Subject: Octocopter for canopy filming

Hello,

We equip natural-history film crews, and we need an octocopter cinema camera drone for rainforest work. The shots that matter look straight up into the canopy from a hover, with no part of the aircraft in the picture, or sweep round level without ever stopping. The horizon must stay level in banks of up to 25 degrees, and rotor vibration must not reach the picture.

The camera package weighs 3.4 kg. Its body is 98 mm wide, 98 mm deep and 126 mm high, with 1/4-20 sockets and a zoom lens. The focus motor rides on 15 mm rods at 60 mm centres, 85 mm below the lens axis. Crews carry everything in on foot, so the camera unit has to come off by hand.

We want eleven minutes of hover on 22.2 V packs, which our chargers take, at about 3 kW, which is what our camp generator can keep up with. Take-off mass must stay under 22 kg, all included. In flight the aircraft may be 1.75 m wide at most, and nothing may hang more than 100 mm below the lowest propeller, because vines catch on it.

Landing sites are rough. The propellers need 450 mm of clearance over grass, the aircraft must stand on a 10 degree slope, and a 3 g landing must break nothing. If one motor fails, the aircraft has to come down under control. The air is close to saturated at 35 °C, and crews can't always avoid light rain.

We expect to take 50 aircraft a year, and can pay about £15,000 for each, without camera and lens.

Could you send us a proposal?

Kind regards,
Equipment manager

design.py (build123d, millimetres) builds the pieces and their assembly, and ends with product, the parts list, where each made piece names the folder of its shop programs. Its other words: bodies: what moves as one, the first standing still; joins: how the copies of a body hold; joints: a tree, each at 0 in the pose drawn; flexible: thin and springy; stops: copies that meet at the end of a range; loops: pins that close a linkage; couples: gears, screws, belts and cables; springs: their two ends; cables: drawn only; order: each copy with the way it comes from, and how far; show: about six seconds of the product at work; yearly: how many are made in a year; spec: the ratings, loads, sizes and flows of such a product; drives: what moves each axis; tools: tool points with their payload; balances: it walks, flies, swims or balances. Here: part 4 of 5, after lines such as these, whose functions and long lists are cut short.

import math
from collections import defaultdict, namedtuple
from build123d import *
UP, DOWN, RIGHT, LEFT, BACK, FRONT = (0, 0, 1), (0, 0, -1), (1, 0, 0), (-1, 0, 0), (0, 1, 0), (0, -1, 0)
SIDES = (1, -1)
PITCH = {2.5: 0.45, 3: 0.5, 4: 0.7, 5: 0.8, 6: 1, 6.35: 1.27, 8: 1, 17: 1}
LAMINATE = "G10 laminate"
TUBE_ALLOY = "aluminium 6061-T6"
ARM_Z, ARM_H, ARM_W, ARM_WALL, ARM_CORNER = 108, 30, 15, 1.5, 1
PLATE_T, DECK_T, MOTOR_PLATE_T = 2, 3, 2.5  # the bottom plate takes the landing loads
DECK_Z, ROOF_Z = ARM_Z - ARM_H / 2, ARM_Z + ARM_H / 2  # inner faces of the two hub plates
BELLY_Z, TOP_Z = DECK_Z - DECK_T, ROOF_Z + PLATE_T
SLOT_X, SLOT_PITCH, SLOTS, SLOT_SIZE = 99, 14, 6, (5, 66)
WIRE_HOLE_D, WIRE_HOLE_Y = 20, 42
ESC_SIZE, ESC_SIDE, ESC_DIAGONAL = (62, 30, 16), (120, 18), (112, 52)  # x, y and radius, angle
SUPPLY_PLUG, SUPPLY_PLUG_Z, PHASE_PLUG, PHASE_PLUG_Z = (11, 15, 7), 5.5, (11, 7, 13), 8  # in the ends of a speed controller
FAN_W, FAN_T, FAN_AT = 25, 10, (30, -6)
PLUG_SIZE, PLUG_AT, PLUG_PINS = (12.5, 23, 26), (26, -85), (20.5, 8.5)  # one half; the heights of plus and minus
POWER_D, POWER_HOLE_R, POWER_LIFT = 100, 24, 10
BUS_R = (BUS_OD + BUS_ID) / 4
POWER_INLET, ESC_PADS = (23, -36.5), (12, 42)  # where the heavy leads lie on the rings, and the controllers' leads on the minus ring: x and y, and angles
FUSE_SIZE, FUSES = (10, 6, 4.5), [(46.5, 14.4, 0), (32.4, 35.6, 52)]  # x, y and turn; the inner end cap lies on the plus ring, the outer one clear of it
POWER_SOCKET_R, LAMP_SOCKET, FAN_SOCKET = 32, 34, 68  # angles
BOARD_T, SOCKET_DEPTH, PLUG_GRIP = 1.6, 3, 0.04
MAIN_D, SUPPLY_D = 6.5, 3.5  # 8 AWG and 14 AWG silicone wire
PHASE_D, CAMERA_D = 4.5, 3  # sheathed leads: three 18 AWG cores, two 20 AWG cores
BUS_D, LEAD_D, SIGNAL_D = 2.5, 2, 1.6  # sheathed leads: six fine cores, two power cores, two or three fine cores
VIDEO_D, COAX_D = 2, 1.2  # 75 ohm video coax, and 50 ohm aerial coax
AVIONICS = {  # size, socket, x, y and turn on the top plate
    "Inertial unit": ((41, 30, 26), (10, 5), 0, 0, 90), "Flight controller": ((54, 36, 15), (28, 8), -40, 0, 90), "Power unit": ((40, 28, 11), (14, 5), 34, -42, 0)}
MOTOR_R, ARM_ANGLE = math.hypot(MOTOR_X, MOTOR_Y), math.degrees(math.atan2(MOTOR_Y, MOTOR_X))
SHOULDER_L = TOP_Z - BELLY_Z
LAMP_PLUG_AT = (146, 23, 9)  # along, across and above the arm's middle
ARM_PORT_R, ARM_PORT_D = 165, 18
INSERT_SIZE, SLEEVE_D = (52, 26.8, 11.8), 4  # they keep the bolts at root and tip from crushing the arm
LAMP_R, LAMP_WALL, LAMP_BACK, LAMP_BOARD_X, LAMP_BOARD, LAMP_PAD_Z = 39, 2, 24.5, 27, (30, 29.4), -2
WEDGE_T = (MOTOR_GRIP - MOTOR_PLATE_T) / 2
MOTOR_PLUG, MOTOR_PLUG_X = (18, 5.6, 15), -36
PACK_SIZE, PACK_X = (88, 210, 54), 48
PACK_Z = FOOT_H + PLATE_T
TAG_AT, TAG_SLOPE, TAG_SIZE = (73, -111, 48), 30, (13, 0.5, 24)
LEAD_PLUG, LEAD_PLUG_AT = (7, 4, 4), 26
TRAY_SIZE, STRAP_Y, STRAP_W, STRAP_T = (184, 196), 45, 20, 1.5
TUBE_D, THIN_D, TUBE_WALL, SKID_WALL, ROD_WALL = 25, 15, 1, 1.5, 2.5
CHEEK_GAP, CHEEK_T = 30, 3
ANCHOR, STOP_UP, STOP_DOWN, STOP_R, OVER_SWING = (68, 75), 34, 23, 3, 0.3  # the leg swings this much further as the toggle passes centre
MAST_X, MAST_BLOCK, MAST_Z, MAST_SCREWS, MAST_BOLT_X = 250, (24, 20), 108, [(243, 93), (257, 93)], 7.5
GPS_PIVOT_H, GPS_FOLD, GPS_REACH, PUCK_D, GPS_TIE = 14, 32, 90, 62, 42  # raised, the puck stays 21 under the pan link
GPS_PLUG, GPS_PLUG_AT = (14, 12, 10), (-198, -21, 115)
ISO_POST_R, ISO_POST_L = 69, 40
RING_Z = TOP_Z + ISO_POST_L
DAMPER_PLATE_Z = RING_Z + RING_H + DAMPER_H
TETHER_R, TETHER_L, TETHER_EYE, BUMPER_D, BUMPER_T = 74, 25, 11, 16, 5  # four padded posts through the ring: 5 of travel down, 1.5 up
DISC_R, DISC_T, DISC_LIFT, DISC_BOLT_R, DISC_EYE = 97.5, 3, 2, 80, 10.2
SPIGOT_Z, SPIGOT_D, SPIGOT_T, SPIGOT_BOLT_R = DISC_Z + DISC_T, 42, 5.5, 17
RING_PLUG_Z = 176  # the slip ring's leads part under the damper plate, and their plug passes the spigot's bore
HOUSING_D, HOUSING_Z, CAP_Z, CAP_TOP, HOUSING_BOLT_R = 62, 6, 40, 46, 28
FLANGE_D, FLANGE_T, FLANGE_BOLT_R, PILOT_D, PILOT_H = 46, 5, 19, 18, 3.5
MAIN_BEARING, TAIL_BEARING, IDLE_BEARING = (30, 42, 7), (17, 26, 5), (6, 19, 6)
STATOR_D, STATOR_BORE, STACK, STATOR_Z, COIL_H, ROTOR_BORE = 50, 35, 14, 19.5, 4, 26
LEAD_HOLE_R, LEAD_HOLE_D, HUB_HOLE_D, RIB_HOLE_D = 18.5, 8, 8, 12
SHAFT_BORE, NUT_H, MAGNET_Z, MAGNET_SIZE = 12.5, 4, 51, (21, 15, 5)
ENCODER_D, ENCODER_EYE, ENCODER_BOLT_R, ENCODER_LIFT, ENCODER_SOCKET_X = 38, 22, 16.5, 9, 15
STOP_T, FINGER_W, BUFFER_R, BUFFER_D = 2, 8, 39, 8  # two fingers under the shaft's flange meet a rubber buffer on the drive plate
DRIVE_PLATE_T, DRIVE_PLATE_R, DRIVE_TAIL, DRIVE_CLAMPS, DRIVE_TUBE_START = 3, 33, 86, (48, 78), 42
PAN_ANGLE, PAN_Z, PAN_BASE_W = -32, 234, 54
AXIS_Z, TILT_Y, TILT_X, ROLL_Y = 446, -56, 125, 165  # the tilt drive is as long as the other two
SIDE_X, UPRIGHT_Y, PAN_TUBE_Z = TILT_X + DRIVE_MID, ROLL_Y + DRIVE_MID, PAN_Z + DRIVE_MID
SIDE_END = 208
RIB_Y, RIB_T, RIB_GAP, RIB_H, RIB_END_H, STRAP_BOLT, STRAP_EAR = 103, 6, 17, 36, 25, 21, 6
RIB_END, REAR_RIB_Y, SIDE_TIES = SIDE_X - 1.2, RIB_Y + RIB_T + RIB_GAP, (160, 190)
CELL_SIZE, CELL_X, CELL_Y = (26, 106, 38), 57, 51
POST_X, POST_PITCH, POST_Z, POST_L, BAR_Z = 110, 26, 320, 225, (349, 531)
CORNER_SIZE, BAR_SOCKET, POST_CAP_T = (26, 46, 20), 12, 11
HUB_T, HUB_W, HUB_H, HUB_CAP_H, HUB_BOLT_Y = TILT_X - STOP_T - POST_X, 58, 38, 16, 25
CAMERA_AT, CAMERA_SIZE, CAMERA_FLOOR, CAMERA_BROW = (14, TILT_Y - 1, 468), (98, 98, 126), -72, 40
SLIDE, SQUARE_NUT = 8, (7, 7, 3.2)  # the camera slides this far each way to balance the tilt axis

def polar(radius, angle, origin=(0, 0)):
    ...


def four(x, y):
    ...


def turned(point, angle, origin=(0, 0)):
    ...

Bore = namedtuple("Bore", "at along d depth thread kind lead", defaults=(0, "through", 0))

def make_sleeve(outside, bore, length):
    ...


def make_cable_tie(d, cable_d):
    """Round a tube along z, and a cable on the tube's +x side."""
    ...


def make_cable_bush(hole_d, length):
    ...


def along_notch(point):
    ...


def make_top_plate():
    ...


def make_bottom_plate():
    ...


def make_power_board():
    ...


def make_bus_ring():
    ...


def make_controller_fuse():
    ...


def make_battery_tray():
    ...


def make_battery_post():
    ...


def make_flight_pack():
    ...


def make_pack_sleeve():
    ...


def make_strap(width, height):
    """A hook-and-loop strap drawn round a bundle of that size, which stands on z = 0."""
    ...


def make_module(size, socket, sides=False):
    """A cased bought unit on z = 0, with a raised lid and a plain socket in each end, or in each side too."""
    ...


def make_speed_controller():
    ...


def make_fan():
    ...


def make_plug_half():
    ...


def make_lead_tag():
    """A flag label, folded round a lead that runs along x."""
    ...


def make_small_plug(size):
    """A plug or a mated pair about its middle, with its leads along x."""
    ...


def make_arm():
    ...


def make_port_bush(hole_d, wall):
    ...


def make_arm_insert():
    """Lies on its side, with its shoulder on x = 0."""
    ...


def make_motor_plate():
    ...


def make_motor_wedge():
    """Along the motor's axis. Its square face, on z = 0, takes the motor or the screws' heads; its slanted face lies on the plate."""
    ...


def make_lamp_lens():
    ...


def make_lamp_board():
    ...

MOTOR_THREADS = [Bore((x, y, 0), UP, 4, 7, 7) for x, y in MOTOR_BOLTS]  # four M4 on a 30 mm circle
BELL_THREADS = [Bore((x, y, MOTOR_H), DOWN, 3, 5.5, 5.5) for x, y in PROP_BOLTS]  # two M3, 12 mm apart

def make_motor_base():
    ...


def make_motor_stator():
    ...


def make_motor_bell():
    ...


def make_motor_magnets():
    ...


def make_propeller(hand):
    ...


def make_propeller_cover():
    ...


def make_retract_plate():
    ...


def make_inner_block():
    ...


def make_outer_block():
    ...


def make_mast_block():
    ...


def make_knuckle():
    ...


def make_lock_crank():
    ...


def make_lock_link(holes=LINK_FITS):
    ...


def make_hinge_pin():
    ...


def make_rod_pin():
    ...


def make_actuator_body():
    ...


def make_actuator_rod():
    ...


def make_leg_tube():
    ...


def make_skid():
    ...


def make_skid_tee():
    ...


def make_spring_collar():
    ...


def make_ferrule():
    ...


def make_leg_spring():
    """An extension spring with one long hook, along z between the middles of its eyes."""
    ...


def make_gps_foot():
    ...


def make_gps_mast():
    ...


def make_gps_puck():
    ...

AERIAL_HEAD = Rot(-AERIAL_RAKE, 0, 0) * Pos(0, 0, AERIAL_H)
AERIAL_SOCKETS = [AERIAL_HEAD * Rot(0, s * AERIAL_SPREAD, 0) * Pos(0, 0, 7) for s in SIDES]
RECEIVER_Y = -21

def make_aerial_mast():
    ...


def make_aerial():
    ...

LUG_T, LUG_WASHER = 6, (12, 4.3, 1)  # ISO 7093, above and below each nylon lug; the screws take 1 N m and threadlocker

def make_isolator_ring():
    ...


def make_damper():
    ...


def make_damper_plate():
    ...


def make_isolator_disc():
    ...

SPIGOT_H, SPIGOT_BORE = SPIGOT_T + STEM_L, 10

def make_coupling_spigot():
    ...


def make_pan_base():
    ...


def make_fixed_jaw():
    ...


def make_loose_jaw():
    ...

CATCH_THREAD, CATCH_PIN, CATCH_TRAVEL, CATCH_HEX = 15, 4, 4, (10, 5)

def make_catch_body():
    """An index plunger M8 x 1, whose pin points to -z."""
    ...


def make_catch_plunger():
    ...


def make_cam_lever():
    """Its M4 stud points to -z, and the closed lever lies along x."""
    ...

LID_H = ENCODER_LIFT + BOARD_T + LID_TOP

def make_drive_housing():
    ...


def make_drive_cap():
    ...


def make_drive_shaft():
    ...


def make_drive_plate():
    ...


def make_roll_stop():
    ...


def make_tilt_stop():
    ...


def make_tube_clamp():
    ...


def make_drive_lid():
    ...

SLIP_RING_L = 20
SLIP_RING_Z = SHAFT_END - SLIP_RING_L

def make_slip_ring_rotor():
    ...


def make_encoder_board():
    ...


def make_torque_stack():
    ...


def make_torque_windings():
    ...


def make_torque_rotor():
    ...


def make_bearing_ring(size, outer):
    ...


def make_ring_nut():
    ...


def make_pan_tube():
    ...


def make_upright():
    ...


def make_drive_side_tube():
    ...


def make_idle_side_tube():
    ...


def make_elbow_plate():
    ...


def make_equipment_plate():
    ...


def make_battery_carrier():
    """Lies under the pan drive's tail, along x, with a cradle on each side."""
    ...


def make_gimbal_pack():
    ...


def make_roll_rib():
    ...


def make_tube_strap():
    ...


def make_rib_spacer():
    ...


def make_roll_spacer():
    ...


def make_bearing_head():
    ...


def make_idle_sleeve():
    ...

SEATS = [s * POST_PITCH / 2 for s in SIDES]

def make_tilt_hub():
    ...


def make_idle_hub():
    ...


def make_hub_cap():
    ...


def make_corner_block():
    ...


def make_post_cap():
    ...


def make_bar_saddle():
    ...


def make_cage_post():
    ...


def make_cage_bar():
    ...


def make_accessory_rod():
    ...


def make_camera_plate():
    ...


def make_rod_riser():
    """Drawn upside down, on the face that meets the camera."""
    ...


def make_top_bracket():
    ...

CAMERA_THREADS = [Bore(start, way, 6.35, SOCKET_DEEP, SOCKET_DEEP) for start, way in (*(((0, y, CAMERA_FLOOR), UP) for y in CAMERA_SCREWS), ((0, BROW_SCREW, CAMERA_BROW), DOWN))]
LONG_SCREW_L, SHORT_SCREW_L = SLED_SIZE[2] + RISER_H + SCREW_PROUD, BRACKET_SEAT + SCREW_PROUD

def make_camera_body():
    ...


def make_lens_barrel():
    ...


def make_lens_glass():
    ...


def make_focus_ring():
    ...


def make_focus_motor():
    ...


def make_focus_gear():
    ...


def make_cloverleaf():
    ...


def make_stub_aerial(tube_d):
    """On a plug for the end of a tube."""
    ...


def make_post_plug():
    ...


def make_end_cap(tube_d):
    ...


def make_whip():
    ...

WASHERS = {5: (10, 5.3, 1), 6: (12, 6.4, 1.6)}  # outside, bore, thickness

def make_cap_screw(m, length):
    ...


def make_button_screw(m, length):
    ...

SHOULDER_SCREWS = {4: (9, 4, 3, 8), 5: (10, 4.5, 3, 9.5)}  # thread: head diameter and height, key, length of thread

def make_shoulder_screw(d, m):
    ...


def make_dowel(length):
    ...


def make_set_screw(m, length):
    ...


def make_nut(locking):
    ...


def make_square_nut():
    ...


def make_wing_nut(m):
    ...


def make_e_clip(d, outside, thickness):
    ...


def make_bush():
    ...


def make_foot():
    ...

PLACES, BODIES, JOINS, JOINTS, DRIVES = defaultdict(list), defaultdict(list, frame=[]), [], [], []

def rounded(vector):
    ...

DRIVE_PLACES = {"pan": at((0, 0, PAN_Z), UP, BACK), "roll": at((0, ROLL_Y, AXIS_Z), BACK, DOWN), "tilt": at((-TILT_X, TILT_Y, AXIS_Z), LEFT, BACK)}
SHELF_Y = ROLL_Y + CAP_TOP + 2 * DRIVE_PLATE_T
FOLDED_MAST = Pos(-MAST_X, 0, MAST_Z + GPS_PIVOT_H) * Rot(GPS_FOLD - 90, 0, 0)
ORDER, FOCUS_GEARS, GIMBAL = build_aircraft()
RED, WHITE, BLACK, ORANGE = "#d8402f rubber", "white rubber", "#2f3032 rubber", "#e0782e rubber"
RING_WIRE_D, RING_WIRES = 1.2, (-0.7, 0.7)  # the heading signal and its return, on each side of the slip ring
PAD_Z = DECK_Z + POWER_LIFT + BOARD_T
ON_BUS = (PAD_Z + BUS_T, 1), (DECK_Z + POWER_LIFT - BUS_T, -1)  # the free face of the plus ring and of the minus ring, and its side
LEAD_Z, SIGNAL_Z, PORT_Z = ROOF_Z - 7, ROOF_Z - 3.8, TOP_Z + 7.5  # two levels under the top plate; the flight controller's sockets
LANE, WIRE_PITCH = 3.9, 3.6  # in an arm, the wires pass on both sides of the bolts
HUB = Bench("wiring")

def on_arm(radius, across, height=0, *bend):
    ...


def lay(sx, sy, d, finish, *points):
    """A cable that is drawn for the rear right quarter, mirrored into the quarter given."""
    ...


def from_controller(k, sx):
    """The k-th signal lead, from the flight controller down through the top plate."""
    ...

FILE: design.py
def wire_rotors(sx, sy, first_signal):
    end = ESC_SIZE[0] / 2
    supply_end, phase_end = -end - SUPPLY_PLUG[0] + SOCKET_DEPTH, end + PHASE_PLUG[0] - SOCKET_DEPTH
    controllers = ((ESC_SIDE, 0, -1, [(174, 18), (174, 52), (137, 56)]), (polar(*ESC_DIAGONAL), ESC_DIAGONAL[1], 1, [polar(162.5, ESC_DIAGONAL[1])]))
    for k, ((centre, angle, side, loop), pad) in enumerate(zip(controllers, ESC_PADS)):
        def on_esc(along, across, height):
            return *turned((along, across), angle, centre), DECK_Z + height

        fuse_x, fuse_y, turn = FUSES[k]
        from_fuse = [(*turned((FUSE_SIZE[0] / 2 + out, 0), turn, (fuse_x, fuse_y)), ON_BUS[0][0] + FUSE_SIZE[2] / 2) for out in (0, 6)]
        from_ring = [(*polar(BUS_R + out, pad), ON_BUS[1][0] - SUPPLY_D / 2) for out in (-3, 11)]
        for finish, start, across in zip((RED, BLACK), (from_fuse, from_ring), (-WIRE_PITCH, WIRE_PITCH)):
            lay(sx, sy, SUPPLY_D, finish, *start, on_esc(supply_end - 6, across, SUPPLY_PLUG_Z), on_esc(supply_end, across, SUPPLY_PLUG_Z))
        approach = [on_esc(-end - 11, 0, SIGNAL_Z - DECK_Z), on_esc(-end - 7, 0, 13), on_esc(-end, 0, 13)]
        HUB.cable(SIGNAL_D, WHITE, *from_controller(first_signal + k, sx), *((sx * x, sy * y, z) for x, y, z in approach))
        for finish, step in zip((BLACK, RED, WHITE), (-WIRE_PITCH, 0, WIRE_PITCH)):
            lane, base, rise = side * LANE, MOTOR_R + step, ARM_H / 2 + MOTOR_PLATE_T + WEDGE_T + 4.7
            heights = [DECK_Z + PHASE_PLUG_Z + step] + [ARM_Z + step] * 2
            lay(sx, sy, SUPPLY_D, finish, on_esc(phase_end, 0, PHASE_PLUG_Z + step), *((*p, z) for p, z in zip(loop, heights)), on_arm(ARM_PORT_R + 2.5, lane, step, 10.6),
                on_arm(MOTOR_R + MOTOR_PLUG_X - MOTOR_PLUG[0] / 2, lane, step))
            lay(sx, sy, SUPPLY_D, BLACK, on_arm(MOTOR_R + MOTOR_PLUG_X + MOTOR_PLUG[0] / 2, lane, step), on_arm(base, lane, step), on_arm(base, side * 38, step),
                on_arm(base, side * 38, side * rise), on_arm(base, side * 19, side * rise))
    lamp, fan, (along, across, height) = polar(POWER_SOCKET_R, LAMP_SOCKET), polar(POWER_SOCKET_R, FAN_SOCKET), LAMP_PLUG_AT
    lay(sx, sy, LEAD_D, BLACK, (*lamp, PAD_Z), (*lamp, LEAD_Z + 1), on_arm(72, 9, height), on_arm(125, across, height), on_arm(along - LEAD_PLUG[0] / 2, across, height))
    lay(sx, sy, LEAD_D, BLACK, on_arm(along + LEAD_PLUG[0] / 2, across, height), on_arm(157, across, height), on_arm(159, 15, 2), on_arm(163.5, 0, 0, 6.5), on_arm(185, 0), on_arm(230, 0, -9),
        on_arm(300, -LANE, -9), on_arm(MOTOR_R - 25, -LANE, -9, 6.5), on_arm(MOTOR_R - 15, 0, LAMP_PAD_Z), on_arm(MOTOR_R + LAMP_BOARD_X, 0, LAMP_PAD_Z))
    lay(sx, sy, SIGNAL_D, RED, (*fan, PAD_Z), (*fan, LEAD_Z), (37, 50, LEAD_Z), (*along_notch((3, FAN_AT[1])), LEAD_Z), (*along_notch((FAN_AT[0] - FAN_W / 2, FAN_AT[1])), LEAD_Z - 2))

def wire_hub():
    for k, (sx, sy) in enumerate(four(1, 1)):
        wire_rotors(sx, sy, 2 * k)
    x, y = PLUG_AT
    for k, s in enumerate(SIDES):
        for finish, (face, way), pin, loop in zip((RED, BLACK), ON_BUS, PLUG_PINS, (23, 20)):
            top, lift, z = PACK_Z + PACK_SIZE[2], face + way * MAIN_D / 2, DECK_Z + pin
            lay(s, 1, MAIN_D, finish, (x, y + PLUG_SIZE[1], z), (x, y + 28, z), (POWER_INLET[0], y + 37.5, lift), (*POWER_INLET, lift))
            start = x + 3 * (loop - 19)
            lay(s, 1, MAIN_D, BLACK, (start, -56, top + MAIN_D / 2), (x, y - PLUG_SIZE[1] - loop, top + MAIN_D / 2), (x, y - PLUG_SIZE[1] - loop, z), (x, y - PLUG_SIZE[1], z))
        socket = ANCHOR[0] + 8, ANCHOR[1] + 8.7
        lay(s, 1, LEAD_D, BLACK, (POWER_SOCKET_R, 0, PAD_Z), (POWER_SOCKET_R, 0, LEAD_Z + 1), (66, 3, LEAD_Z + 1), (66, 3, socket[1]), (socket[0], 3, socket[1]))
        HUB.cable(SIGNAL_D, WHITE, *from_controller(8 + k, s), (s * 65, -3, SIGNAL_Z), (s * 66, -3, socket[1]), (s * socket[0], -3, socket[1]))
    # Power unit, inertial unit, slip ring and receivers to the flight controller
    HUB.cable(LEAD_D, RED, (0, -POWER_SOCKET_R, PAD_Z), (0, -POWER_SOCKET_R, PAD_Z + 7), (6, -WIRE_HOLE_Y, SIGNAL_Z), (6, -WIRE_HOLE_Y, TOP_Z + 5.5), (17, -WIRE_HOLE_Y, TOP_Z + 5.5))
    HUB.cable(LEAD_D, BLACK, (51, -WIRE_HOLE_Y, TOP_Z + 5.5), (74, -WIRE_HOLE_Y, TOP_Z + 5.5), (44, 22, TOP_Z + 3), (15, 58, TOP_Z + 3), (-30, 52, PORT_Z), (-30, 24, PORT_Z))
    HUB.cable(CAMERA_D, BLACK, (0, 17.5, TOP_Z + 13), (0, 40, TOP_Z + 13), (-35, 42, PORT_Z + 2), (-35, 24, PORT_Z + 2))
    for x in RING_WIRES:
        HUB.cable(RING_WIRE_D, BLACK, (x, 0, PAN_Z + SLIP_RING_Z), (x, 0, RING_PLUG_Z + LEAD_PLUG[0] / 2))
        HUB.cable(RING_WIRE_D, BLACK, (x, 0, RING_PLUG_Z - LEAD_PLUG[0] / 2), (x, 0, RING_Z - 3), (x - 28, 54, RING_Z - 8), (x - 40, 54, PORT_Z), (x - 40, 24, PORT_Z))
    for s, socket in zip(SIDES, AERIAL_SOCKETS):  # from each flat aerial down its mast to the receiver
        down_mast = [socket.position, *((AERIAL_HEAD * Pos(s * 5.3, 0, z)).position for z in (0, -44))]
        HUB.cable(COAX_D, BLACK, *((MAST_X + p.X, p.Y, MAST_Z + p.Z) for p in down_mast), (MAST_X + s * 5.3, RECEIVER_Y - 7, MAST_Z + 28), (MAST_X + s * 5.3, RECEIVER_Y - 7, MAST_Z + 17))
    for finish, step in ((ORANGE, 0), (RED, 2), (ORANGE, 4)):
        HUB.cable(SIGNAL_D, finish, (MAST_X + step, -28 + step / 2, 93), (MAST_X + step, -28 + step / 2, 85 - step), (222, -30, 88 - step), (204, -30 - step, 86), (183, -30 - step, LEAD_Z),
                  (SLOT_X, -12 - step, LEAD_Z), (SLOT_X, -12 - step, 142), (38 - step, -12 - step, 142), (30 - step, 48 + step, 146), (-46 - step, 48 + step, 140), (-46 - step, 36, PORT_Z), (-46 - step, 24, PORT_Z))
    x, y, z = GPS_PLUG_AT
    on_mast = [tuple((FOLDED_MAST * Pos(0, -up, along)).position) for up, along in ((PUCK_D / 2, GPS_REACH + 6.5), (42, GPS_REACH + 6.5), (42, GPS_REACH - 12), (3.8, GPS_REACH - 22), (3.8, GPS_TIE - 8))]
    HUB.cable(BUS_D, BLACK, "GPS mast", *on_mast, "frame", (-MAST_X + 14, 6, 134), (-MAST_X + 16, y, 116), (x - 16, y, z), (x - GPS_PLUG[0] / 2, y, z))
    HUB.cable(BUS_D, BLACK, (x + GPS_PLUG[0] / 2, y, z), (-SLOT_X - 30, y, z), (-SLOT_X, -10, z), (-SLOT_X, -10, PORT_Z), (-55, -10, PORT_Z))
    # A spare lead of the power unit hangs free in front, and ends in a shrouded plug
    HUB.cable(SIGNAL_D, RED, (51, -WIRE_HOLE_Y - 4, TOP_Z + 5.5), (72, -WIRE_HOLE_Y - 4, TOP_Z + 5.5), (28, -86, TOP_Z + 3), (27, -108, TOP_Z + 3, 6), (33, -112, 108), (34, -113, 86), (52, -111, 76),
              *(tuple((Pos(*TAG_AT) * Rot(0, TAG_SLOPE, 0) * Pos(along, 0, 0)).position) for along in (-12, LEAD_PLUG_AT - LEAD_PLUG[0] / 2)))


def wire_gimbal():
    def leads_of(drive):
        """A drive's phase and encoder leads, out through the notch in its lid."""
        height = CAP_TOP + 8.5
        phase = [(LEAD_HOLE_R, 0, STATOR_Z + STACK + COIL_H), (LEAD_HOLE_R, 0, height, 3 * PHASE_D + 0.1), (38, 0, height)]
        encoder = [(ENCODER_SOCKET_X + 2, 3.6, height - 1), (34, 3.8, height - 1)]
        return [[(*(DRIVE_PLACES[drive] * Pos(*p[:3])).position, *p[3:]) for p in lead] for lead in (phase, encoder)]

    def shifted(points, shift):
        return [p if isinstance(p, str) else (*(a + b for a, b in zip(p, shift)), *p[3:]) for p in points]

    row, top, bottom, gap = SHELF_Y + 12, 359, 323, RIB_Y + RIB_T + RIB_GAP / 2  # the controller's sockets; between the ribs
    for drive, way in (("pan", [(0, 96, 288.5), (-34, 140, 288), (-44, row, 288), (-23.5, row, 302), (-23.5, row, bottom)]), ("roll", [(-4, row, 395), (-4, row, top)])):
        phase, encoder = leads_of(drive)
        GIMBAL.cable(PHASE_D, BLACK, "pan", *phase, *way)
        GIMBAL.cable(BUS_D, BLACK, "pan", *encoder, *shifted(way, (-3.6, 0, 0)))

    def through_roll(across, along):
        """Between the ribs and through the roll shaft, in a lane that lies so far toward the upper right and toward the rear."""
        u, v = across / math.sqrt(2), along / math.sqrt(2)
        return [(u - 36, gap + along, AXIS_Z + u + 36), (u + v, gap + along, AXIS_Z + u - v, 3 * PHASE_D + 0.1), (u + v, ROLL_Y + 30, AXIS_Z + u - v),
                "pan", (u + v, 254 - along, AXIS_Z + u - v)]

    # Along the left side tube, through the roll shaft, and in a loop to the controller
    fore = [(-178, 42, AXIS_Z), (-168, 60, 496), (-138, 78, 490), (-114, 84, 455), (-114, gap, 455)]
    loop = [(-6, 250, 486), (-46, 244, 482), (-44, row, 412), (-19, row, 388), (-19, row, top + 2)]
    phase, encoder = leads_of("tilt")
    GIMBAL.cable(PHASE_D, BLACK, "roll", *phase, *shifted(fore, (1.5, 0, 1.5)), *through_roll(2.2, 0), *shifted(loop, (1.5, 0, 1.5)))
    GIMBAL.cable(BUS_D, BLACK, "roll", *encoder, *shifted(fore, (-2, -2.4, 2)), *through_roll(-0.4, -2.8), *shifted(loop, (-2, -2.4, 2)))
    side, depth = CAMERA_SIZE[0] / 2, CAMERA_SIZE[1]
    into_tilt_shaft = [(-68, TILT_Y, AXIS_Z), (-TILT_X - 30, TILT_Y, AXIS_Z), "roll", (-206, TILT_Y, AXIS_Z), (-202, TILT_Y + 10, AXIS_Z - 30), (-184, 0, AXIS_Z - 8)]
    for d, k, shift, lane in ((CAMERA_D, -1.5, (-1.5, 0, -1.5), (-2.8, -0.8)), (BUS_D, 1.5, (2, 2.4, -2), (-0.4, 2.8))):  # camera supply; sensor
        from_sensor = shifted([(-side - 6, 47, 34 + 2 * k), (-side - 6, 24, 34 + 2 * k)], CAMERA_AT)
        GIMBAL.cable(d, BLACK, "tilt", *from_sensor, *shifted(into_tilt_shaft, (0, k, -0.7)), *shifted(fore, shift), *through_roll(*lane), *shifted(loop, shift))
    from_camera = shifted([(-30, depth - 2.5, 6), (-30, depth + 12, 6), (-side - 8, depth + 12, 6), (-side - 8, 30, 6)], CAMERA_AT)
    GIMBAL.cable(VIDEO_D, BLACK, "tilt", *from_camera, *shifted(into_tilt_shaft, (0, 0.2, 1.8)), *shifted(fore, (-3.5, 2, -2)), *through_roll(-2.8, 1.8),
                 (22, 254, 462), (44, 244, 446), (37, row - 2, 420), (37, row - 2, 401))
    from_post = [(-POST_X + THIN_D / 2, TILT_Y + SEATS[1], POST_Z + POST_L + 0.5), (-84, -56, POST_Z + POST_L + 4), (-62, -24, 548)]
    GIMBAL.cable(COAX_D, BLACK, "tilt", *from_post, *shifted([(-side - 6, 34, 62), (-side - 6, 36, 40), (-side - 6, 47, 40)], CAMERA_AT))
    beside = SIDE_X - (TUBE_D + COAX_D) / 2
    GIMBAL.cable(COAX_D, BLACK, "roll", (SIDE_X - 9, SIDE_END + 1, AXIS_Z), (SIDE_X - 9, SIDE_END + 8, AXIS_Z), (beside - 5, SIDE_END + 8, AXIS_Z), (beside, SIDE_END - 8, AXIS_Z),
                 (beside, SIDE_TIES[0] - 14, AXIS_Z), (118, SIDE_TIES[0] - 20, AXIS_Z), (118, gap, AXIS_Z), (20, gap, AXIS_Z + 33), (-14, gap + 3, AXIS_Z + 36), (-30, gap + 3.4, AXIS_Z + 32),
                 *through_roll(1.2, 3.4)[1:], (-14, 256, 400), (8, 258, 310), (29, 224, 300), (29, 201, 300))
    GIMBAL.cable(CAMERA_D, BLACK, "tilt", *shifted([(-side - 6, 85, 34), (-side - 6, depth + 14, 34), (-23, depth + 14, 21), (-23, depth - 2.5, 21)], CAMERA_AT))
    GIMBAL.cable(4, BLACK, "tilt", *shifted([(81, -97, -64), (81, -97, -20), (73, -42, -30), (73, 16, 14), (side + 3, 16, 14)], CAMERA_AT))  # focus motor
    rear, z = CELL_Y + CELL_SIZE[1] / 2 - 2, PAN_Z + DRIVE_PLATE_T + 18
    for finish, step in ((RED, -3), (BLACK, 3)):
        GIMBAL.cable(SUPPLY_D, finish, "pan", (CELL_X + step, rear, z), (CELL_X + step, 128, z), (50 + 3 * step, 112, 316), (30 + 3 * step, 148, 348 - step),
                     (-66, 156, 348 - step), (-66, row, 348 - step), (-47, row, 348 - step))
        GIMBAL.cable(SUPPLY_D, finish, "pan", (step - CELL_X, rear, z), (step - CELL_X, 160, z), (step - 70, row, 300), (step - 70, row, 334 - step), (-47, row, 334 - step))
    from_slip_ring = [(0, 0, PAN_Z + CAP_TOP + LID_H), (0, 0, 300), (6, 60, 292), (3, 104, 291), (-29, 142, 300), (-31, row - 2, 301), (-18, row - 2, 306), (-18, row - 2, bottom)]
    for x in RING_WIRES:
        GIMBAL.cable(RING_WIRE_D, BLACK, "pan", *shifted(from_slip_ring, (x, 0, 0)))
    GIMBAL.cable(SIGNAL_D, BLACK, "pan", (31, 201, 303), (31, row - 3, 303), (-14, row - 3, 303), (-14, row - 3, bottom))  # receiver
    GIMBAL.cable(CAMERA_D, BLACK, "pan", (39.5, row - 2, 401), (39.5, row - 2, 422), (66, 236, 418), (52, 258, 352), (8, 258, 341), (8, SHELF_Y + 24, 341))  # the transmitter's supply


wire_hub()
wire_gimbal()


def copies(piece, shape):
    return [place * shape for place in PLACES[piece]]


def made(folder, material, finish):
    return {"folder": folder, "material": material, "finish": finish}


def unit(name, material, finish, grams, **more):
    return {"bought": name, "material": material, "finish": finish, "grams": grams, **more}


def threads(holes):
    return [{"male": False, "d": h.d, "pitch": PITCH[h.d], "from": rounded(h.at), "to": rounded(Vector(h.at) + Vector(h.along) * h.thread)} for h in holes]


def male(m, length):
    return {"male": True, "d": m, "pitch": PITCH[m], "from": [0, 0, 0], "to": [0, 0, -length]}


def spacer(m, length, outside, grams, material="aluminium", finish="black anodised"):
    return unit(f"{material} round spacer M{m} x {length}, threaded, outside {outside}", material, finish, grams,
                threads=threads([Bore((0, 0, 0), UP, m, length, length)]))


def shoulder_screw(d, m, grams):
    thread = {"male": True, "d": m, "pitch": PITCH[m], "from": [0, 0, -SHOULDER_L], "to": [0, 0, -SHOULDER_L - SHOULDER_SCREWS[m][3]]}
    return unit(f"socket shoulder screw {d} x {SHOULDER_L:g}, M{m}", "stainless steel", "stainless steel", grams, threads=[thread])


def wing_nut(m, grams):
    return unit(f"self-locking wing nut M{m} with nylon insert", "steel", "blackened steel", grams, threads=threads([Bore((0, 0, 0), UP, m, 1.3 * m, 1.3 * m)]))


TUBE = (TUBE_ALLOY, "black anodised")
BLACK_G10, BLACK_NYLON, PROP_GREY = (LAMINATE, "#323336 plastic"), ("PA12", "#2c2d2f plastic"), "#67686a plastic"
BLACK_ALLOY, BRIGHT_ALLOY, HARD_STEEL = ("aluminium 6061-T6", "black anodised"), ("aluminium 6061-T6", "aluminium"), ("stainless steel 420", "ground steel")
MOTOR = "brushless outrunner motor 60.7 x 39.5, 420 KV, 22.2 V 900 W, shaft 4"
TORQUE_MOTOR = "frameless gimbal motor, stator 50 x 14, 18 slots, 20 poles, 14.8 V, 0.42 N m"
THIN_BEARING = "thin section bearing 30 x 42 x 7, radial, 2.9 kN"
ACTUATOR = "linear actuator 12 V 8 W, 300 N, 6 mm/s, stroke 35, self-locking lead screw that holds 1.2 kN, with driver, end switches and stall cut-off"
PACK = "lithium polymer pack 6S 22.2 V 16 Ah 20 C with balance lead, protection and thermistor"
PLUG = "anti-spark plug pair with 8 mm pins for 8 AWG, 150 A, 300 A for seconds"
MAST = "folding GPS mast 90 with friction torque hinge"
SLIP_RING = "capsule slip ring 12.4 with a driving tang, 6 ways, 2 A"
CATCH = "index plunger M8x1, pin 4, travel 4, no rest position"
VIDEO = "video transmitter 14.8 V 4 W with its aerials"
CAMERA = "cinema camera body 14.8 V 60 W, EF mount with locking clamp ring"
LENS = "zoom lens 16-35 mm, EF mount, with a module 0.8 focus gear"
FOCUS = "focus gear motor 14.8 V 6 W with encoder, radio driver and 15 mm rod clamp"
ROTORS = [joint["name"] for joint in JOINTS if joint["name"].endswith("rotor")]


def flying(seconds, turns, **move):
    return {"move": {**{rotor: 360 * turns for rotor in ROTORS}, **move}, "seconds": seconds, "steady": True}


if __name__ == "__main__":
    assembly = Compound(children=[
        *copies("Top plate", make_top_plate()),  # Top plate
        *copies("Bottom plate", make_bottom_plate()),  # Bottom plate
        *copies("Power board", make_power_board()),  # Power board
        *copies("Bus ring", make_bus_ring()),  # Bus ring
        *copies("Battery tray", make_battery_tray()),  # Battery tray
        *copies("Battery post", make_battery_post()),  # Battery post
        *copies("Arm", make_arm()),  # Arm
        *copies("Arm insert", make_arm_insert()),  # Arm insert
        *copies("Motor plate", make_motor_plate()),  # Motor plate
        *copies("Motor wedge", make_motor_wedge()),  # Motor wedge
        *copies("Lamp lens", make_lamp_lens()),  # Lamp lens
        *copies("Lamp board", make_lamp_board()),  # Lamp board
        *copies("Propeller cover", make_propeller_cover()),  # Propeller cover
        *copies("Retract plate", make_retract_plate()),  # Retract plate
        *copies("Inner block", make_inner_block()),  # Inner block
        *copies("Outer block", make_outer_block()),  # Outer block
        *copies("Mast block", make_mast_block()),  # Mast block
        *copies("Knuckle", make_knuckle()),  # Knuckle
        *copies("Lock crank", make_lock_crank()),  # Lock crank
        *copies("Lock link", make_lock_link()),  # Lock link
        *copies("Hinge pin", make_hinge_pin()),  # Hinge pin
        *copies("Rod pin", make_rod_pin()),  # Rod pin
        *copies("Leg tube", make_leg_tube()),  # Leg tube
        *copies("Skid", make_skid()),  # Skid
        *copies("Skid tee", make_skid_tee()),  # Skid tee
        *copies("Spring collar", make_spring_collar()),  # Spring collar
        *copies("Aerial mast", make_aerial_mast()),  # Aerial mast
        *copies("Isolator ring", make_isolator_ring()),  # Isolator ring
        *copies("Damper plate", make_damper_plate()),  # Damper plate
        *copies("Isolator disc", make_isolator_disc()),  # Isolator disc
        *copies("Coupling spigot", make_coupling_spigot()),  # Coupling spigot
        *copies("Pan base", make_pan_base()),  # Pan base
        *copies("Fixed jaw", make_fixed_jaw()),  # Fixed jaw
        *copies("Loose jaw", make_loose_jaw()),  # Loose jaw
        *copies("Drive housing", make_drive_housing()),  # Drive housing
        *copies("Drive cap", make_drive_cap()),  # Drive cap
        *copies("Drive shaft", make_drive_shaft()),  # Drive shaft
        *copies("Drive plate", make_drive_plate()),  # Drive plate
        *copies("Roll stop", make_roll_stop()),  # Roll stop
        *copies("Tilt stop", make_tilt_stop()),  # Tilt stop
        *copies("Tube clamp", make_tube_clamp()),  # Tube clamp
        *copies("Drive lid", make_drive_lid()),  # Drive lid
        *copies("Encoder board", make_encoder_board()),  # Encoder board
        *copies("Pan tube", make_pan_tube()),  # Pan tube
        *copies("Upright", make_upright()),  # Upright
        *copies("Drive side tube", make_drive_side_tube()),  # Drive side tube
        *copies("Idle side tube", make_idle_side_tube()),  # Idle side tube
        *copies("Elbow plate", make_elbow_plate()),  # Elbow plate
        *copies("Equipment plate", make_equipment_plate()),  # Equipment plate
        *copies("Battery carrier", make_battery_carrier()),  # Battery carrier
        *copies("Roll rib", make_roll_rib()),  # Roll rib
        *copies("Tube strap", make_tube_strap()),  # Tube strap
        *copies("Rib spacer", make_rib_spacer()),  # Rib spacer
        *copies("Roll spacer", make_roll_spacer()),  # Roll spacer
        *copies("Bearing head", make_bearing_head()),  # Bearing head
        *copies("Idle sleeve", make_idle_sleeve()),  # Idle sleeve
        *copies("Tilt hub", make_tilt_hub()),  # Tilt hub
        *copies("Idle hub", make_idle_hub()),  # Idle hub
        *copies("Hub cap", make_hub_cap()),  # Hub cap
        *copies("Corner block", make_corner_block()),  # Corner block
        *copies("Post cap", make_post_cap()),  # Post cap
        *copies("Bar saddle", make_bar_saddle()),  # Bar saddle
        *copies("Cage post", make_cage_post()),  # Cage post
        *copies("Cage bar", make_cage_bar()),  # Cage bar
        *copies("Accessory rod", make_accessory_rod()),  # Accessory rod
        *copies("Camera plate", make_camera_plate()),  # Camera plate
        *copies("Rod riser", make_rod_riser()),  # Rod riser
        *copies("Top bracket", make_top_bracket()),  # Top bracket
        *copies("Motor base", make_motor_base()),  # Motor base
        *copies("Motor stator", make_motor_stator()),  # Motor stator
        *copies("Motor bearing", make_sleeve(15, 6.02, 5)),  # Motor bearing
        *copies("Motor bell", make_motor_bell()),  # Motor bell
        *copies("Motor magnets", make_motor_magnets()),  # Motor magnets
        *copies("Upper propeller", make_propeller(-1)),  # Upper propeller
        *copies("Lower propeller", make_propeller(1)),  # Lower propeller
        *copies("Speed controller", make_speed_controller()),  # Speed controller
        *copies("Fan", make_fan()),  # Fan
        *copies("Battery socket", make_plug_half()),  # Battery socket
        *copies("Battery plug", make_plug_half()),  # Battery plug
        *copies("Motor plug", make_small_plug(MOTOR_PLUG)),  # Motor plug
        *copies("Supply plug", make_small_plug(SUPPLY_PLUG)),  # Supply plug
        *copies("Controller fuse", make_controller_fuse()),  # Controller fuse
        *copies("Phase plug", make_small_plug(PHASE_PLUG)),  # Phase plug
        *copies("GPS plug", make_small_plug(GPS_PLUG)),  # GPS plug
        *copies("Plate bush", make_port_bush(WIRE_HOLE_D, DECK_T)),  # Plate bush
        *copies("Crush sleeve", make_sleeve(SLEEVE_D, 3.1, ARM_H)),  # Crush sleeve
        *copies("Square nut M4", make_square_nut()),  # Square nut M4
        *copies("Port bush", make_port_bush(ARM_PORT_D, ARM_WALL)),  # Port bush
        *copies("Spigot bush", make_cable_bush(SPIGOT_BORE, SPIGOT_Z + SPIGOT_H - DAMPER_PLATE_Z)),  # Spigot bush
        *copies("Lead bush", make_cable_bush(LEAD_HOLE_D, CAP_TOP - CAP_Z + 1.5)),  # Lead bush
        *copies("Rib bush", make_cable_bush(RIB_HOLE_D, 12)),  # Rib bush
        *copies("Roll bush", make_cable_bush(PILOT_D, RIB_T)),  # Roll bush
        *copies("Hub bush", make_cable_bush(HUB_HOLE_D, POST_CAP_T + HUB_T - 2)),  # Hub bush
        *copies("Post plug", make_post_plug()),  # Post plug
        *copies("Post end cap", make_end_cap(THIN_D)),  # Post end cap
        *copies("Tube end cap", make_end_cap(TUBE_D)),  # Tube end cap
        *copies("Lead plug", make_small_plug(LEAD_PLUG)),  # Lead plug
        *copies("Lead tag", make_lead_tag()),  # Lead tag
        *copies("Mast tie", make_cable_tie(5, BUS_D)),  # Mast tie
        *copies("Tube tie", make_cable_tie(TUBE_D, COAX_D)),  # Tube tie
        *copies("Post aerial", make_stub_aerial(THIN_D)),  # Post aerial
        *copies("Side aerial", make_stub_aerial(TUBE_D)),  # Side aerial
        *copies("Flight pack", make_flight_pack()),  # Flight pack
        *copies("Pack sleeve", make_pack_sleeve()),  # Pack sleeve
        *copies("Battery strap", make_strap(TRAY_SIZE[0], PLATE_T + PACK_SIZE[2])),  # Battery strap
        *copies("Rubber foot", make_foot()),  # Rubber foot
        *copies("Flight controller", make_module(*AVIONICS["Flight controller"][:2], sides=True)),  # Flight controller
        *copies("Inertial unit", make_module(*AVIONICS["Inertial unit"][:2])),  # Inertial unit
        *copies("Power unit", make_module(*AVIONICS["Power unit"][:2])),  # Power unit
        *copies("GPS foot", make_gps_foot()),  # GPS foot
        *copies("GPS mast", make_gps_mast()),  # GPS mast
        *copies("GPS puck", make_gps_puck()),  # GPS puck
        *copies("Radio receiver", make_module((38, 30, 14), (20, 6))),  # Radio receiver
        *copies("Flat aerial", make_aerial()),  # Flat aerial
        *copies("Actuator body", make_actuator_body()),  # Actuator body
        *copies("Actuator rod", make_actuator_rod()),  # Actuator rod
        *copies("Hinge bush", make_bush()),  # Hinge bush
        *copies("Leg spring", make_leg_spring()),  # Leg spring
        *copies("Skid ferrule", make_ferrule()),  # Skid ferrule
        *copies("Damper", make_damper()),  # Damper
        *copies("Tether bumper", make_sleeve(BUMPER_D, 5.9, BUMPER_T)),  # Tether bumper
        *copies("Tether washer", make_sleeve(15, 3.2, 1)),  # Tether washer
        *copies("Stop buffer", make_sleeve(BUFFER_D, 3, HOUSING_Z - DRIVE_PLATE_T + STOP_T)),  # Stop buffer
        *copies("Cam lever", make_cam_lever()),  # Cam lever
        *copies("Catch body", make_catch_body()),  # Catch body
        *copies("Catch plunger", make_catch_plunger()),  # Catch plunger
        *copies("Torque motor stack", make_torque_stack()),  # Torque motor stack
        *copies("Torque motor windings", make_torque_windings()),  # Torque motor windings
        *copies("Torque motor rotor", make_torque_rotor()),  # Torque motor rotor
        *copies("Main bearing outer", make_bearing_ring(MAIN_BEARING, True)),  # Main bearing outer
        *copies("Main bearing inner", make_bearing_ring(MAIN_BEARING, False)),  # Main bearing inner
        *copies("Tail bearing outer", make_bearing_ring(TAIL_BEARING, True)),  # Tail bearing outer
        *copies("Tail bearing inner", make_bearing_ring(TAIL_BEARING, False)),  # Tail bearing inner
        *copies("Idle bearing outer", make_bearing_ring(IDLE_BEARING, True)),  # Idle bearing outer
        *copies("Idle bearing inner", make_bearing_ring(IDLE_BEARING, False)),  # Idle bearing inner
        *copies("Ring nut", make_ring_nut()),  # Ring nut
        *copies("Encoder magnet", make_sleeve(*MAGNET_SIZE)),  # Encoder magnet
        *copies("Slip ring body", make_sleeve(SHAFT_BORE - 0.1, 8, SLIP_RING_L)),  # Slip ring body
        *copies("Slip ring rotor", make_slip_ring_rotor()),  # Slip ring rotor
        *copies("Gimbal pack", make_gimbal_pack()),  # Gimbal pack
        *copies("Gimbal strap", make_strap(CELL_SIZE[0], DRIVE_PLATE_T + CELL_SIZE[2])),  # Gimbal strap
        *copies("Gimbal controller", make_module((70, 42, 24), (28, 8), sides=True)),  # Gimbal controller
        *copies("Gimbal receiver", make_module((26, 15, 16), (8, 6))),  # Gimbal receiver
        *copies("Tilt sensor", make_module((44, 30, 12), (14, 5))),  # Tilt sensor
        *copies("Video transmitter", make_module((52, 28, 20), (10, 5))),  # Video transmitter
        *copies("Cloverleaf aerial", make_cloverleaf()),  # Cloverleaf aerial
        *copies("Whip aerial", make_whip()),  # Whip aerial
        *copies("Camera body", make_camera_body()),  # Camera body
        *copies("Lens barrel", make_lens_barrel()),  # Lens barrel
        *copies("Lens glass", make_lens_glass()),  # Lens glass
        *copies("Focus ring", make_focus_ring()),  # Focus ring
        *copies("Focus motor", make_focus_motor()),  # Focus motor
        *copies("Focus gear", make_focus_gear()),  # Focus gear
        *copies("Camera screw long", make_cap_screw(6.35, LONG_SCREW_L)),  # Camera screw long
        *copies("Camera screw short", make_cap_screw(6.35, SHORT_SCREW_L)),  # Camera screw short
        *copies("Spacer M3x10", make_sleeve(6, 3, POWER_LIFT)),  # Spacer M3x10
        *copies("Spacer M3x25", make_sleeve(6, 3, TETHER_L)),  # Spacer M3x25
        *copies("Spacer M3x30", make_sleeve(6, 3, ARM_H)),  # Spacer M3x30
        *copies("Steel spacer M3x30", make_sleeve(2 * STOP_R, 3, CHEEK_GAP)),  # Steel spacer M3x30
        *copies("Spacer M4x40", make_sleeve(8, 4, ISO_POST_L)),  # Spacer M4x40
        *copies("Spacer 2.5x9", make_sleeve(4.5, 2.7, ENCODER_LIFT)),  # Spacer 2.5x9
        *copies("Spacer 3x2", make_sleeve(6, 3.2, DISC_LIFT)),  # Spacer 3x2
        *copies("Spacer 6x10", make_sleeve(12, 6.2, 10)),  # Spacer 6x10
        *copies("Set screw M4x5", make_set_screw(4, 5)),  # Set screw M4x5
        *copies("Dowel 3x10", make_dowel(10)),  # Dowel 3x10

        *copies("Dowel 3x12", make_dowel(12)),  # Dowel 3x12
        *copies("Dowel 3x28", make_dowel(28)),  # Dowel 3x28
        *copies("Lock nut M3", make_nut(True)),  # Lock nut M3
        *copies("Nut M3", make_nut(False)),  # Nut M3
        *copies("Large washer M4", make_sleeve(*LUG_WASHER)),  # Large washer M4
        *copies("Washer M5", make_sleeve(*WASHERS[5])),  # Washer M5
        *copies("Washer M6", make_sleeve(*WASHERS[6])),  # Washer M6
        *copies("Wing nut M4", make_wing_nut(4)),  # Wing nut M4
        *copies("Wing nut M5", make_wing_nut(5)),  # Wing nut M5
        *copies("E clip 5", make_e_clip(5, 11, 0.7)),  # E clip 5
        *copies("Button screw M3x6", make_button_screw(3, 6)),  # Button screw M3x6
        *copies("Button screw M3x8", make_button_screw(3, 8)),  # Button screw M3x8
        *copies("Button screw M3x10", make_button_screw(3, 10)),  # Button screw M3x10
        *copies("Button screw M3x12", make_button_screw(3, 12)),  # Button screw M3x12
        *copies("Button screw M3x14", make_button_screw(3, 14)),  # Button screw M3x14
        *copies("Button screw M3x16", make_button_screw(3, 16)),  # Button screw M3x16
        *copies("Button screw M4x12", make_button_screw(4, 12)),  # Button screw M4x12
        *copies("Button screw M4x16", make_button_screw(4, 16)),  # Button screw M4x16
        *copies("Cap screw M2.5x18", make_cap_screw(2.5, 18)),  # Cap screw M2.5x18
        *copies("Cap screw M3x8", make_cap_screw(3, 8)),  # Cap screw M3x8
        *copies("Cap screw M3x10", make_cap_screw(3, 10)),  # Cap screw M3x10
        *copies("Cap screw M3x12", make_cap_screw(3, 12)),  # Cap screw M3x12
        *copies("Cap screw M3x20", make_cap_screw(3, 20)),  # Cap screw M3x20
        *copies("Cap screw M3x30", make_cap_screw(3, 30)),  # Cap screw M3x30
        *copies("Cap screw M3x35", make_cap_screw(3, 35)),  # Cap screw M3x35
        *copies("Cap screw M3x40", make_cap_screw(3, 40)),  # Cap screw M3x40
        *copies("Cap screw M4x16", make_cap_screw(4, 16)),  # Cap screw M4x16
        *copies("Cap screw M4x25", make_cap_screw(4, 25)),  # Cap screw M4x25
        *copies("Cap screw M4x30", make_cap_screw(4, 30)),  # Cap screw M4x30
        *copies("Cap screw M6x35", make_cap_screw(6, 35)),  # Cap screw M6x35
        *copies("Shoulder screw M4", make_shoulder_screw(5, 4)),  # Shoulder screw M4
        *copies("Shoulder screw M5", make_shoulder_screw(6, 5)),  # Shoulder screw M5
    ])

product = {
    "name": "Coaxial octocopter with cinema gimbal",
    "yearly": 50,
    "pieces": {
        "Top plate": made("top_plate", *BLACK_G10),
        "Bottom plate": made("bottom_plate", *BLACK_G10),
        "Power board": made("power_board", "FR4", "green"),
        "Bus ring": made("bus_ring", "copper", "tin"),
        "Battery tray": made("battery_tray", *BLACK_G10),
        "Battery post": made("battery_post", *BLACK_ALLOY),
        "Arm": made("arm", "aluminium 6063-T6", "black anodised"),
        "Arm insert": made("arm_insert", *BLACK_G10),
        "Motor plate": made("motor_plate", *BLACK_G10),
        "Motor wedge": made("motor_wedge", LAMINATE, "#e6dcc3 plastic"),
        "Lamp lens": made("lamp_lens", "PA12", "white plastic"),
        "Lamp board": made("lamp_board", "FR4", "green"),
        "Propeller cover": made("propeller_cover", *BRIGHT_ALLOY),
        "Retract plate": made("retract_plate", *BLACK_G10),
        "Inner block": made("inner_block", *BLACK_ALLOY),
        "Outer block": made("outer_block", *BLACK_ALLOY),
        "Mast block": made("mast_block", *BLACK_ALLOY),
        "Knuckle": made("knuckle", *BLACK_ALLOY),
        "Lock crank": made("lock_crank", *BLACK_ALLOY),
        "Lock link": made("lock_link", *BRIGHT_ALLOY),
        "Hinge pin": made("hinge_pin", *HARD_STEEL),
        "Rod pin": made("rod_pin", *HARD_STEEL),
        "Leg tube": made("leg_tube", *TUBE),
        "Skid": made("skid", *TUBE),
        "Skid tee": made("skid_tee", *BLACK_ALLOY),
        "Spring collar": made("spring_collar", *BRIGHT_ALLOY),
        "Aerial mast": made("aerial_mast", *BLACK_NYLON),
        "Isolator ring": made("isolator_ring", *BLACK_NYLON),
        "Damper plate": made("damper_plate", *BLACK_G10),
        "Isolator disc": made("isolator_disc", "aluminium 5052-H32", "#6d6f72 paint"),
        "Coupling spigot": made("coupling_spigot", *BLACK_ALLOY),
        "Pan base": made("pan_base", *BLACK_ALLOY),
        "Fixed jaw": made("fixed_jaw", *BLACK_ALLOY),
        "Loose jaw": made("loose_jaw", *BRIGHT_ALLOY),
        "Drive housing": made("drive_housing", *BLACK_ALLOY),
        "Drive cap": made("drive_cap", *BLACK_ALLOY),
        "Drive shaft": made("drive_shaft", *BRIGHT_ALLOY),
        "Drive plate": made("drive_plate", *BLACK_G10),
        "Roll stop": made("roll_stop", *BLACK_ALLOY),
        "Tilt stop": made("tilt_stop", *BLACK_ALLOY),
        "Tube clamp": made("tube_clamp", *BLACK_ALLOY),
        "Drive lid": made("drive_lid", *BLACK_NYLON),
        "Encoder board": made("encoder_board", "FR4", "green"),
        "Pan tube": made("pan_tube", *TUBE),
        "Upright": made("upright", *TUBE),
        "Drive side tube": made("drive_side_tube", *TUBE),
        "Idle side tube": made("idle_side_tube", *TUBE),
        "Elbow plate": made("elbow_plate", *BLACK_G10),
        "Equipment plate": made("equipment_plate", *BLACK_G10),
        "Battery carrier": made("battery_carrier", *BLACK_NYLON),
        "Roll rib": made("roll_rib", *BLACK_ALLOY),
        "Tube strap": made("tube_strap", *BLACK_ALLOY),
        "Rib spacer": made("rib_spacer", *BLACK_ALLOY),
        "Roll spacer": made("roll_spacer", *BLACK_ALLOY),
        "Bearing head": made("bearing_head", *BLACK_ALLOY),
        "Idle sleeve": made("idle_sleeve", *BRIGHT_ALLOY),
        "Tilt hub": made("tilt_hub", *BLACK_ALLOY),
        "Idle hub": made("idle_hub", *BLACK_ALLOY),
        "Hub cap": made("hub_cap", *BLACK_ALLOY),
        "Corner block": made("corner_block", *BLACK_ALLOY),
        "Post cap": made("post_cap", *BLACK_ALLOY),
        "Bar saddle": made("bar_saddle", *BLACK_ALLOY),
        "Cage post": made("cage_post", *TUBE),
        "Cage bar": made("cage_bar", *TUBE),
        "Accessory rod": made("accessory_rod", *TUBE),
        "Camera plate": made("camera_plate", *BLACK_ALLOY),
        "Rod riser": made("rod_riser", *BLACK_ALLOY),
        "Top bracket": made("top_bracket", *BLACK_ALLOY),
        "Motor base": unit(MOTOR, "aluminium", "black anodised", 40, threads=threads(MOTOR_THREADS)),
        "Motor stator": unit(MOTOR, "copper on silicon steel", "copper", 120),
        "Motor bearing": unit(MOTOR, "bearing steel", "steel", 4),
        "Motor bell": unit(MOTOR, "aluminium and steel", "black anodised", 56, threads=threads(BELL_THREADS)),
        "Motor magnets": unit(MOTOR, "neodymium", "nickel", 34),
        "Upper propeller": unit("carbon propeller 18 x 6.1, clockwise", "carbon and epoxy", PROP_GREY, 32),
        "Lower propeller": unit("carbon propeller 18 x 6.1, anticlockwise", "carbon and epoxy", PROP_GREY, 32),
        "Speed controller": unit("brushless speed controller 6S, 60 A, with heat sink and keyed sockets", "electronics", "#27452f plastic", 55),
        "Fan": unit("axial fan 25 x 25 x 10, 12 V 0.6 W", "PBT", "black plastic", 5),
        "Battery socket": unit(PLUG, "PA6 and brass", "black plastic", 14),
        "Battery plug": unit(PLUG, "PA6 and brass", "black plastic", 15),
        "Motor plug": unit("three 3.5 mm bullet plug pairs in shrink sleeve, 60 A", "brass and polyolefin", "#4a4b4d plastic", 5),
        "Supply plug": unit("keyed two-pole plug, 60 A", "PA6 and brass", "yellow plastic", 3.5),
        "Controller fuse": unit("ceramic fuse 60 A, 60 V, 10 x 6 x 4.5, with end caps for soldering", "ceramic and copper", "white plastic", 0.9),
        "Phase plug": unit("keyed three-pole plug, 60 A", "PA6 and brass", "black plastic", 4),
        "GPS plug": unit("four-pole latching plug pair, 3 A", "PA6 and brass", "white plastic", 2),
        "Plate bush": unit("nylon cable bush for a 20 mm hole, 3 long", "PA6", "black plastic", 0.3),
        "Crush sleeve": unit("stainless spacer tube 4 x 3.1 x 30, hard drawn", "stainless steel", "stainless steel", 1.2),
        "Square nut M4": unit("square nut DIN 557 M4", "stainless steel", "stainless steel", 0.9, threads=threads([Bore((0, 0, 0), UP, 4, SQUARE_NUT[2], SQUARE_NUT[2])])),
        "Port bush": unit("nylon cable bush for an 18 mm hole in 1.5 mm wall", "PA6", "black plastic", 0.2),
        "Spigot bush": unit("nylon cable bush 10 x 40.5", "PA6", "black plastic", 0.8),
        "Lead bush": unit("nylon cable bush 8 x 7.5", "PA6", "black plastic", 0.1),
        "Rib bush": unit("nylon cable bush 12 x 12", "PA6", "black plastic", 0.2),
        "Roll bush": unit("nylon cable bush 18 x 6", "PA6", "black plastic", 0.2),
        "Hub bush": unit("nylon cable bush 8 x 22", "PA6", "black plastic", 0.3),
        "Post plug": unit("end plug for 15 mm tube", "ABS", "#38393b plastic", 2),
        "Post end cap": unit("flat end cap for 15 mm tube", "ABS", "black plastic", 0.4),
        "Tube end cap": unit("flat end cap for 25 mm tube", "ABS", "black plastic", 0.9),
        "Lead plug": unit("two-pole shrouded plug, 3 A", "PA6 and brass", "white plastic", 0.2),
        "Lead tag": unit("cable tag 13 x 24", "PP", "white plastic", 0.2),
        "Mast tie": unit("cable tie 3 x 100", "PA6", "black plastic", 0.2, flexible=True),
        "Tube tie": unit("cable tie 3 x 150", "PA6", "black plastic", 0.4, flexible=True),
        "Post aerial": unit("stub aerial 2.4 GHz on a plug for 15 mm tube", "coaxial cable in ABS", "#38393b rubber", 2),
        "Side aerial": unit("stub aerial 2.4 GHz on a plug for 25 mm tube", "coaxial cable in ABS", "#38393b rubber", 4),
        "Flight pack": unit(PACK, "lithium polymer", "#e0162f plastic", 1820),
        "Pack sleeve": unit(PACK, "foam and shrink sleeve", "black plastic", 60),
        "Battery strap": unit("hook-and-loop strap 20 x 600", "fabric", "black fabric", 12, flexible=True),
        "Rubber foot": {"bought": "FOOT 10x3"},
        "Flight controller": unit("multirotor flight controller, 8 motor and 4 auxiliary outputs, 5 V 3 W", "electronics", "grey plastic", 45),
        "Inertial unit": unit("damped inertial unit with barometer, 5 V 1 W", "electronics", "grey plastic", 60),
        "Power unit": unit("power unit 6S to 5 V 3 A, with fuse and voltage and current sensing", "electronics", "grey plastic", 30),
        "GPS foot": unit(MAST, "aluminium", "black anodised", 9),
        "GPS mast": unit(MAST, "carbon and aluminium", "black anodised", 9),
        "GPS puck": unit("satellite receiver with compass, 5 V 0.5 W", "electronics", "#3a3b3d plastic", 35),
        "Radio receiver": unit("radio receiver 2.4 GHz, 16 channels, 5 V 0.5 W", "electronics", "#4a4b4d plastic", 16),
        "Flat aerial": unit("flat aerial 2.4 GHz", "FR4 in ABS", "#4a4b4d plastic", 2),
        "Actuator body": unit(ACTUATOR, "glass-filled nylon and steel", "black plastic", 62),
        "Actuator rod": unit(ACTUATOR, "aluminium", "aluminium", 18),
        "Hinge bush": unit("polymer plain bearing 6 x 8, 6 long, with a 12 x 1 flange", "filled pa6 with solid lubricant", "dark grey plastic", 0.28),
        "Leg spring": unit("extension spring 6 x 0.8, one long hook, free length 152, 0.36 N/mm, initial tension 5 N", "stainless spring steel 301", "stainless steel", 5, flexible=True),
        "Skid ferrule": unit("rubber ferrule 29 for 15 mm tube", "rubber", "#38393b rubber", 11),
        "Damper": unit("silicone damping ball 13 x 10, 1.6 N/mm", "silicone", "#505254 rubber", 1.1),
        "Tether bumper": unit("rubber washer 16 x 6 x 5, 60 Shore A", "rubber", "black rubber", 1),
        "Tether washer": unit("penny washer 3.2 x 15 x 1", "stainless steel", "stainless steel", 1.3),
        "Stop buffer": unit("rubber spacer 8 x 3 x 5, 80 Shore A", "rubber", "black rubber", 0.3),
        "Cam lever": unit("quick-release cam lever M4 x 25", "aluminium and steel", "aluminium", 9, threads=[male(4, 25)]),
        "Catch body": unit(CATCH, "steel", "blackened steel", 6, threads=[male(8, CATCH_THREAD)]),
        "Catch plunger": unit(CATCH, "steel and PA6", "black plastic", 6),
        "Torque motor stack": unit(TORQUE_MOTOR, "laminated silicon steel", "steel", 69.3),
        "Torque motor windings": unit(TORQUE_MOTOR, "copper, potted", "copper", 43),
        "Torque motor rotor": unit(TORQUE_MOTOR, "steel ring with neodymium magnets", "nickel", 48.8),
        "Main bearing outer": unit(THIN_BEARING, "bearing steel", "ground steel", 14.8),
        "Main bearing inner": unit(THIN_BEARING, "bearing steel", "ground steel", 10.2),
        "Tail bearing outer": {"bought": "BEARING 6803"},
        "Tail bearing inner": {"bought": "BEARING 6803"},
        "Idle bearing outer": {"bought": "BEARING 626"},
        "Idle bearing inner": {"bought": "BEARING 626"},
        "Ring nut": unit("slotted ring nut M17 x 1, 23 x 4, self-locking, non-magnetic", "stainless steel 316", "stainless steel", 5, threads=threads([Bore((0, 0, 0), UP, 17, NUT_H, NUT_H)])),
        "Encoder magnet": unit("ring magnet 21 x 15 x 5, magnetised across", "neodymium", "nickel", 6.4),
        "Slip ring body": unit(SLIP_RING, "plastic and gold", "black plastic", 5),
        "Slip ring rotor": unit(SLIP_RING, "plastic and gold", "brass", 3),
        "Gimbal pack": unit("lithium polymer pack 4S 14.8 V 2.6 Ah 20 C with protection and thermistor", "lithium polymer", "#3a3b3d plastic", 230),
        "Gimbal strap": unit("hook-and-loop strap 20 x 200", "fabric", "black fabric", 4, flexible=True),
        "Gimbal controller": unit("three-axis gimbal controller 14.8 V, 3 x 15 A peak, with roll limits by tilt, switch, 40 A motor fuse and 7.5 A camera fuse", "electronics", "black anodised", 110),
        "Gimbal receiver": unit("radio receiver 2.4 GHz, serial output, 5 V 0.3 W", "electronics", "#4a4b4d plastic", 8),
        "Tilt sensor": unit("gimbal inertial sensor with camera and focus ports and their 2.4 GHz receiver, 14.8 V", "electronics", "black anodised", 35),
        "Video transmitter": unit(VIDEO, "electronics", "#77797c paint", 50),
        "Cloverleaf aerial": unit(VIDEO, "copper in ABS", "#4a4b4d plastic", 8),
        "Whip aerial": unit(VIDEO, "coaxial cable", "#38393b rubber", 12),
        "Camera body": unit(CAMERA, "aluminium and electronics", "#2a2b2d paint", 2150, threads=threads(CAMERA_THREADS)),
        "Lens barrel": unit(LENS, "aluminium, plastic and glass", "black paint", 610),
        "Lens glass": unit(LENS, "glass", "#3c4038 glass", 140),
        "Focus ring": unit(LENS, "acetal", "black plastic", 40),
        "Focus motor": unit(FOCUS, "aluminium and steel", "black anodised", 230),
        "Focus gear": unit(FOCUS, "aluminium", "#4a4b4d paint", 22),
        "Camera screw long": unit(f"camera screw 1/4-20 x {LONG_SCREW_L:g}", "stainless steel", "steel", 11, threads=[male(6.35, LONG_SCREW_L)]),
        "Camera screw short": unit(f"camera screw 1/4-20 x {SHORT_SCREW_L:g}", "stainless steel", "steel", 4.3, threads=[male(6.35, SHORT_SCREW_L)]),
        "Spacer M3x10": spacer(3, POWER_LIFT, 6, 0.6),
        "Spacer M3x25": spacer(3, TETHER_L, 6, 1.5),
        "Spacer M3x30": spacer(3, ARM_H, 6, 1.8),
        "Steel spacer M3x30": spacer(3, CHEEK_GAP, 2 * STOP_R, 5.2, "cold-drawn steel", "blackened steel"),
        "Spacer M4x40": spacer(4, ISO_POST_L, 8, 4.3),
        "Spacer 2.5x9": unit("nylon round spacer M2.5 x 9, plain, outside 4.5", "PA6", "white plastic", 0.1),
        "Spacer 3x2": unit("aluminium round spacer M3 x 2, plain, outside 6", "aluminium", "aluminium", 0.1),
        "Spacer 6x10": unit("nylon round spacer M6 x 10, plain, outside 12", "PA6", "black plastic", 0.9),
        "Set screw M4x5": {"bought": "ISO4026 M4x5"},
        "Dowel 3x10": {"bought": "ISO2338 3x10"},
        "Dowel 3x12": {"bought": "ISO2338 3x12"},
        "Dowel 3x28": {"bought": "ISO2338 3x28"},
        "Lock nut M3": {"bought": "ISO10511 M3"},
        "Nut M3": {"bought": "ISO4032 M3"},
        "Large washer M4": unit("large or penny washer ISO7093 M4, 12 x 1, zinc steel", "mild steel", "zinc steel", 0.77),
        "Washer M5": {"bought": "ISO7089 M5", "finish": "stainless steel"},
        "Washer M6": {"bought": "ISO7089 M6", "finish": "stainless steel"},
        "Wing nut M4": wing_nut(4, 2),
        "Wing nut M5": wing_nut(5, 3.7),
        "E clip 5": {"bought": "DIN6799 5", "flexible": True},
        "Button screw M3x6": {"bought": "ISO7380 M3x6", "finish": "stainless steel"},
        "Button screw M3x8": {"bought": "ISO7380 M3x8", "finish": "stainless steel"},
        "Button screw M3x10": {"bought": "ISO7380 M3x10", "finish": "stainless steel"},
        "Button screw M3x12": {"bought": "ISO7380 M3x12", "finish": "stainless steel"},
        "Button screw M3x14": {"bought": "ISO7380 M3x14", "finish": "stainless steel"},
        "Button screw M3x16": {"bought": "ISO7380 M3x16", "finish": "stainless steel"},
        "Button screw M4x12": {"bought": "ISO7380 M4x12", "finish": "stainless steel"},
        "Button screw M4x16": {"bought": "ISO7380 M4x16", "finish": "stainless steel"},
        "Cap screw M2.5x18": {"bought": "ISO4762 M2.5x18", "finish": "stainless steel"},
        "Cap screw M3x8": {"bought": "ISO4762 M3x8", "finish": "stainless steel"},
        "Cap screw M3x10": {"bought": "ISO4762 M3x10", "finish": "stainless steel"},
        "Cap screw M3x12": {"bought": "ISO4762 M3x12", "finish": "stainless steel"},
        "Cap screw M3x20": {"bought": "ISO4762 M3x20", "finish": "stainless steel"},
        "Cap screw M3x30": {"bought": "ISO4762 M3x30", "finish": "stainless steel"},
        "Cap screw M3x35": {"bought": "ISO4762 M3x35", "finish": "stainless steel"},
        "Cap screw M3x40": {"bought": "ISO4762 M3x40", "finish": "stainless steel"},
        "Cap screw M4x16": {"bought": "ISO4762 M4x16", "finish": "stainless steel"},
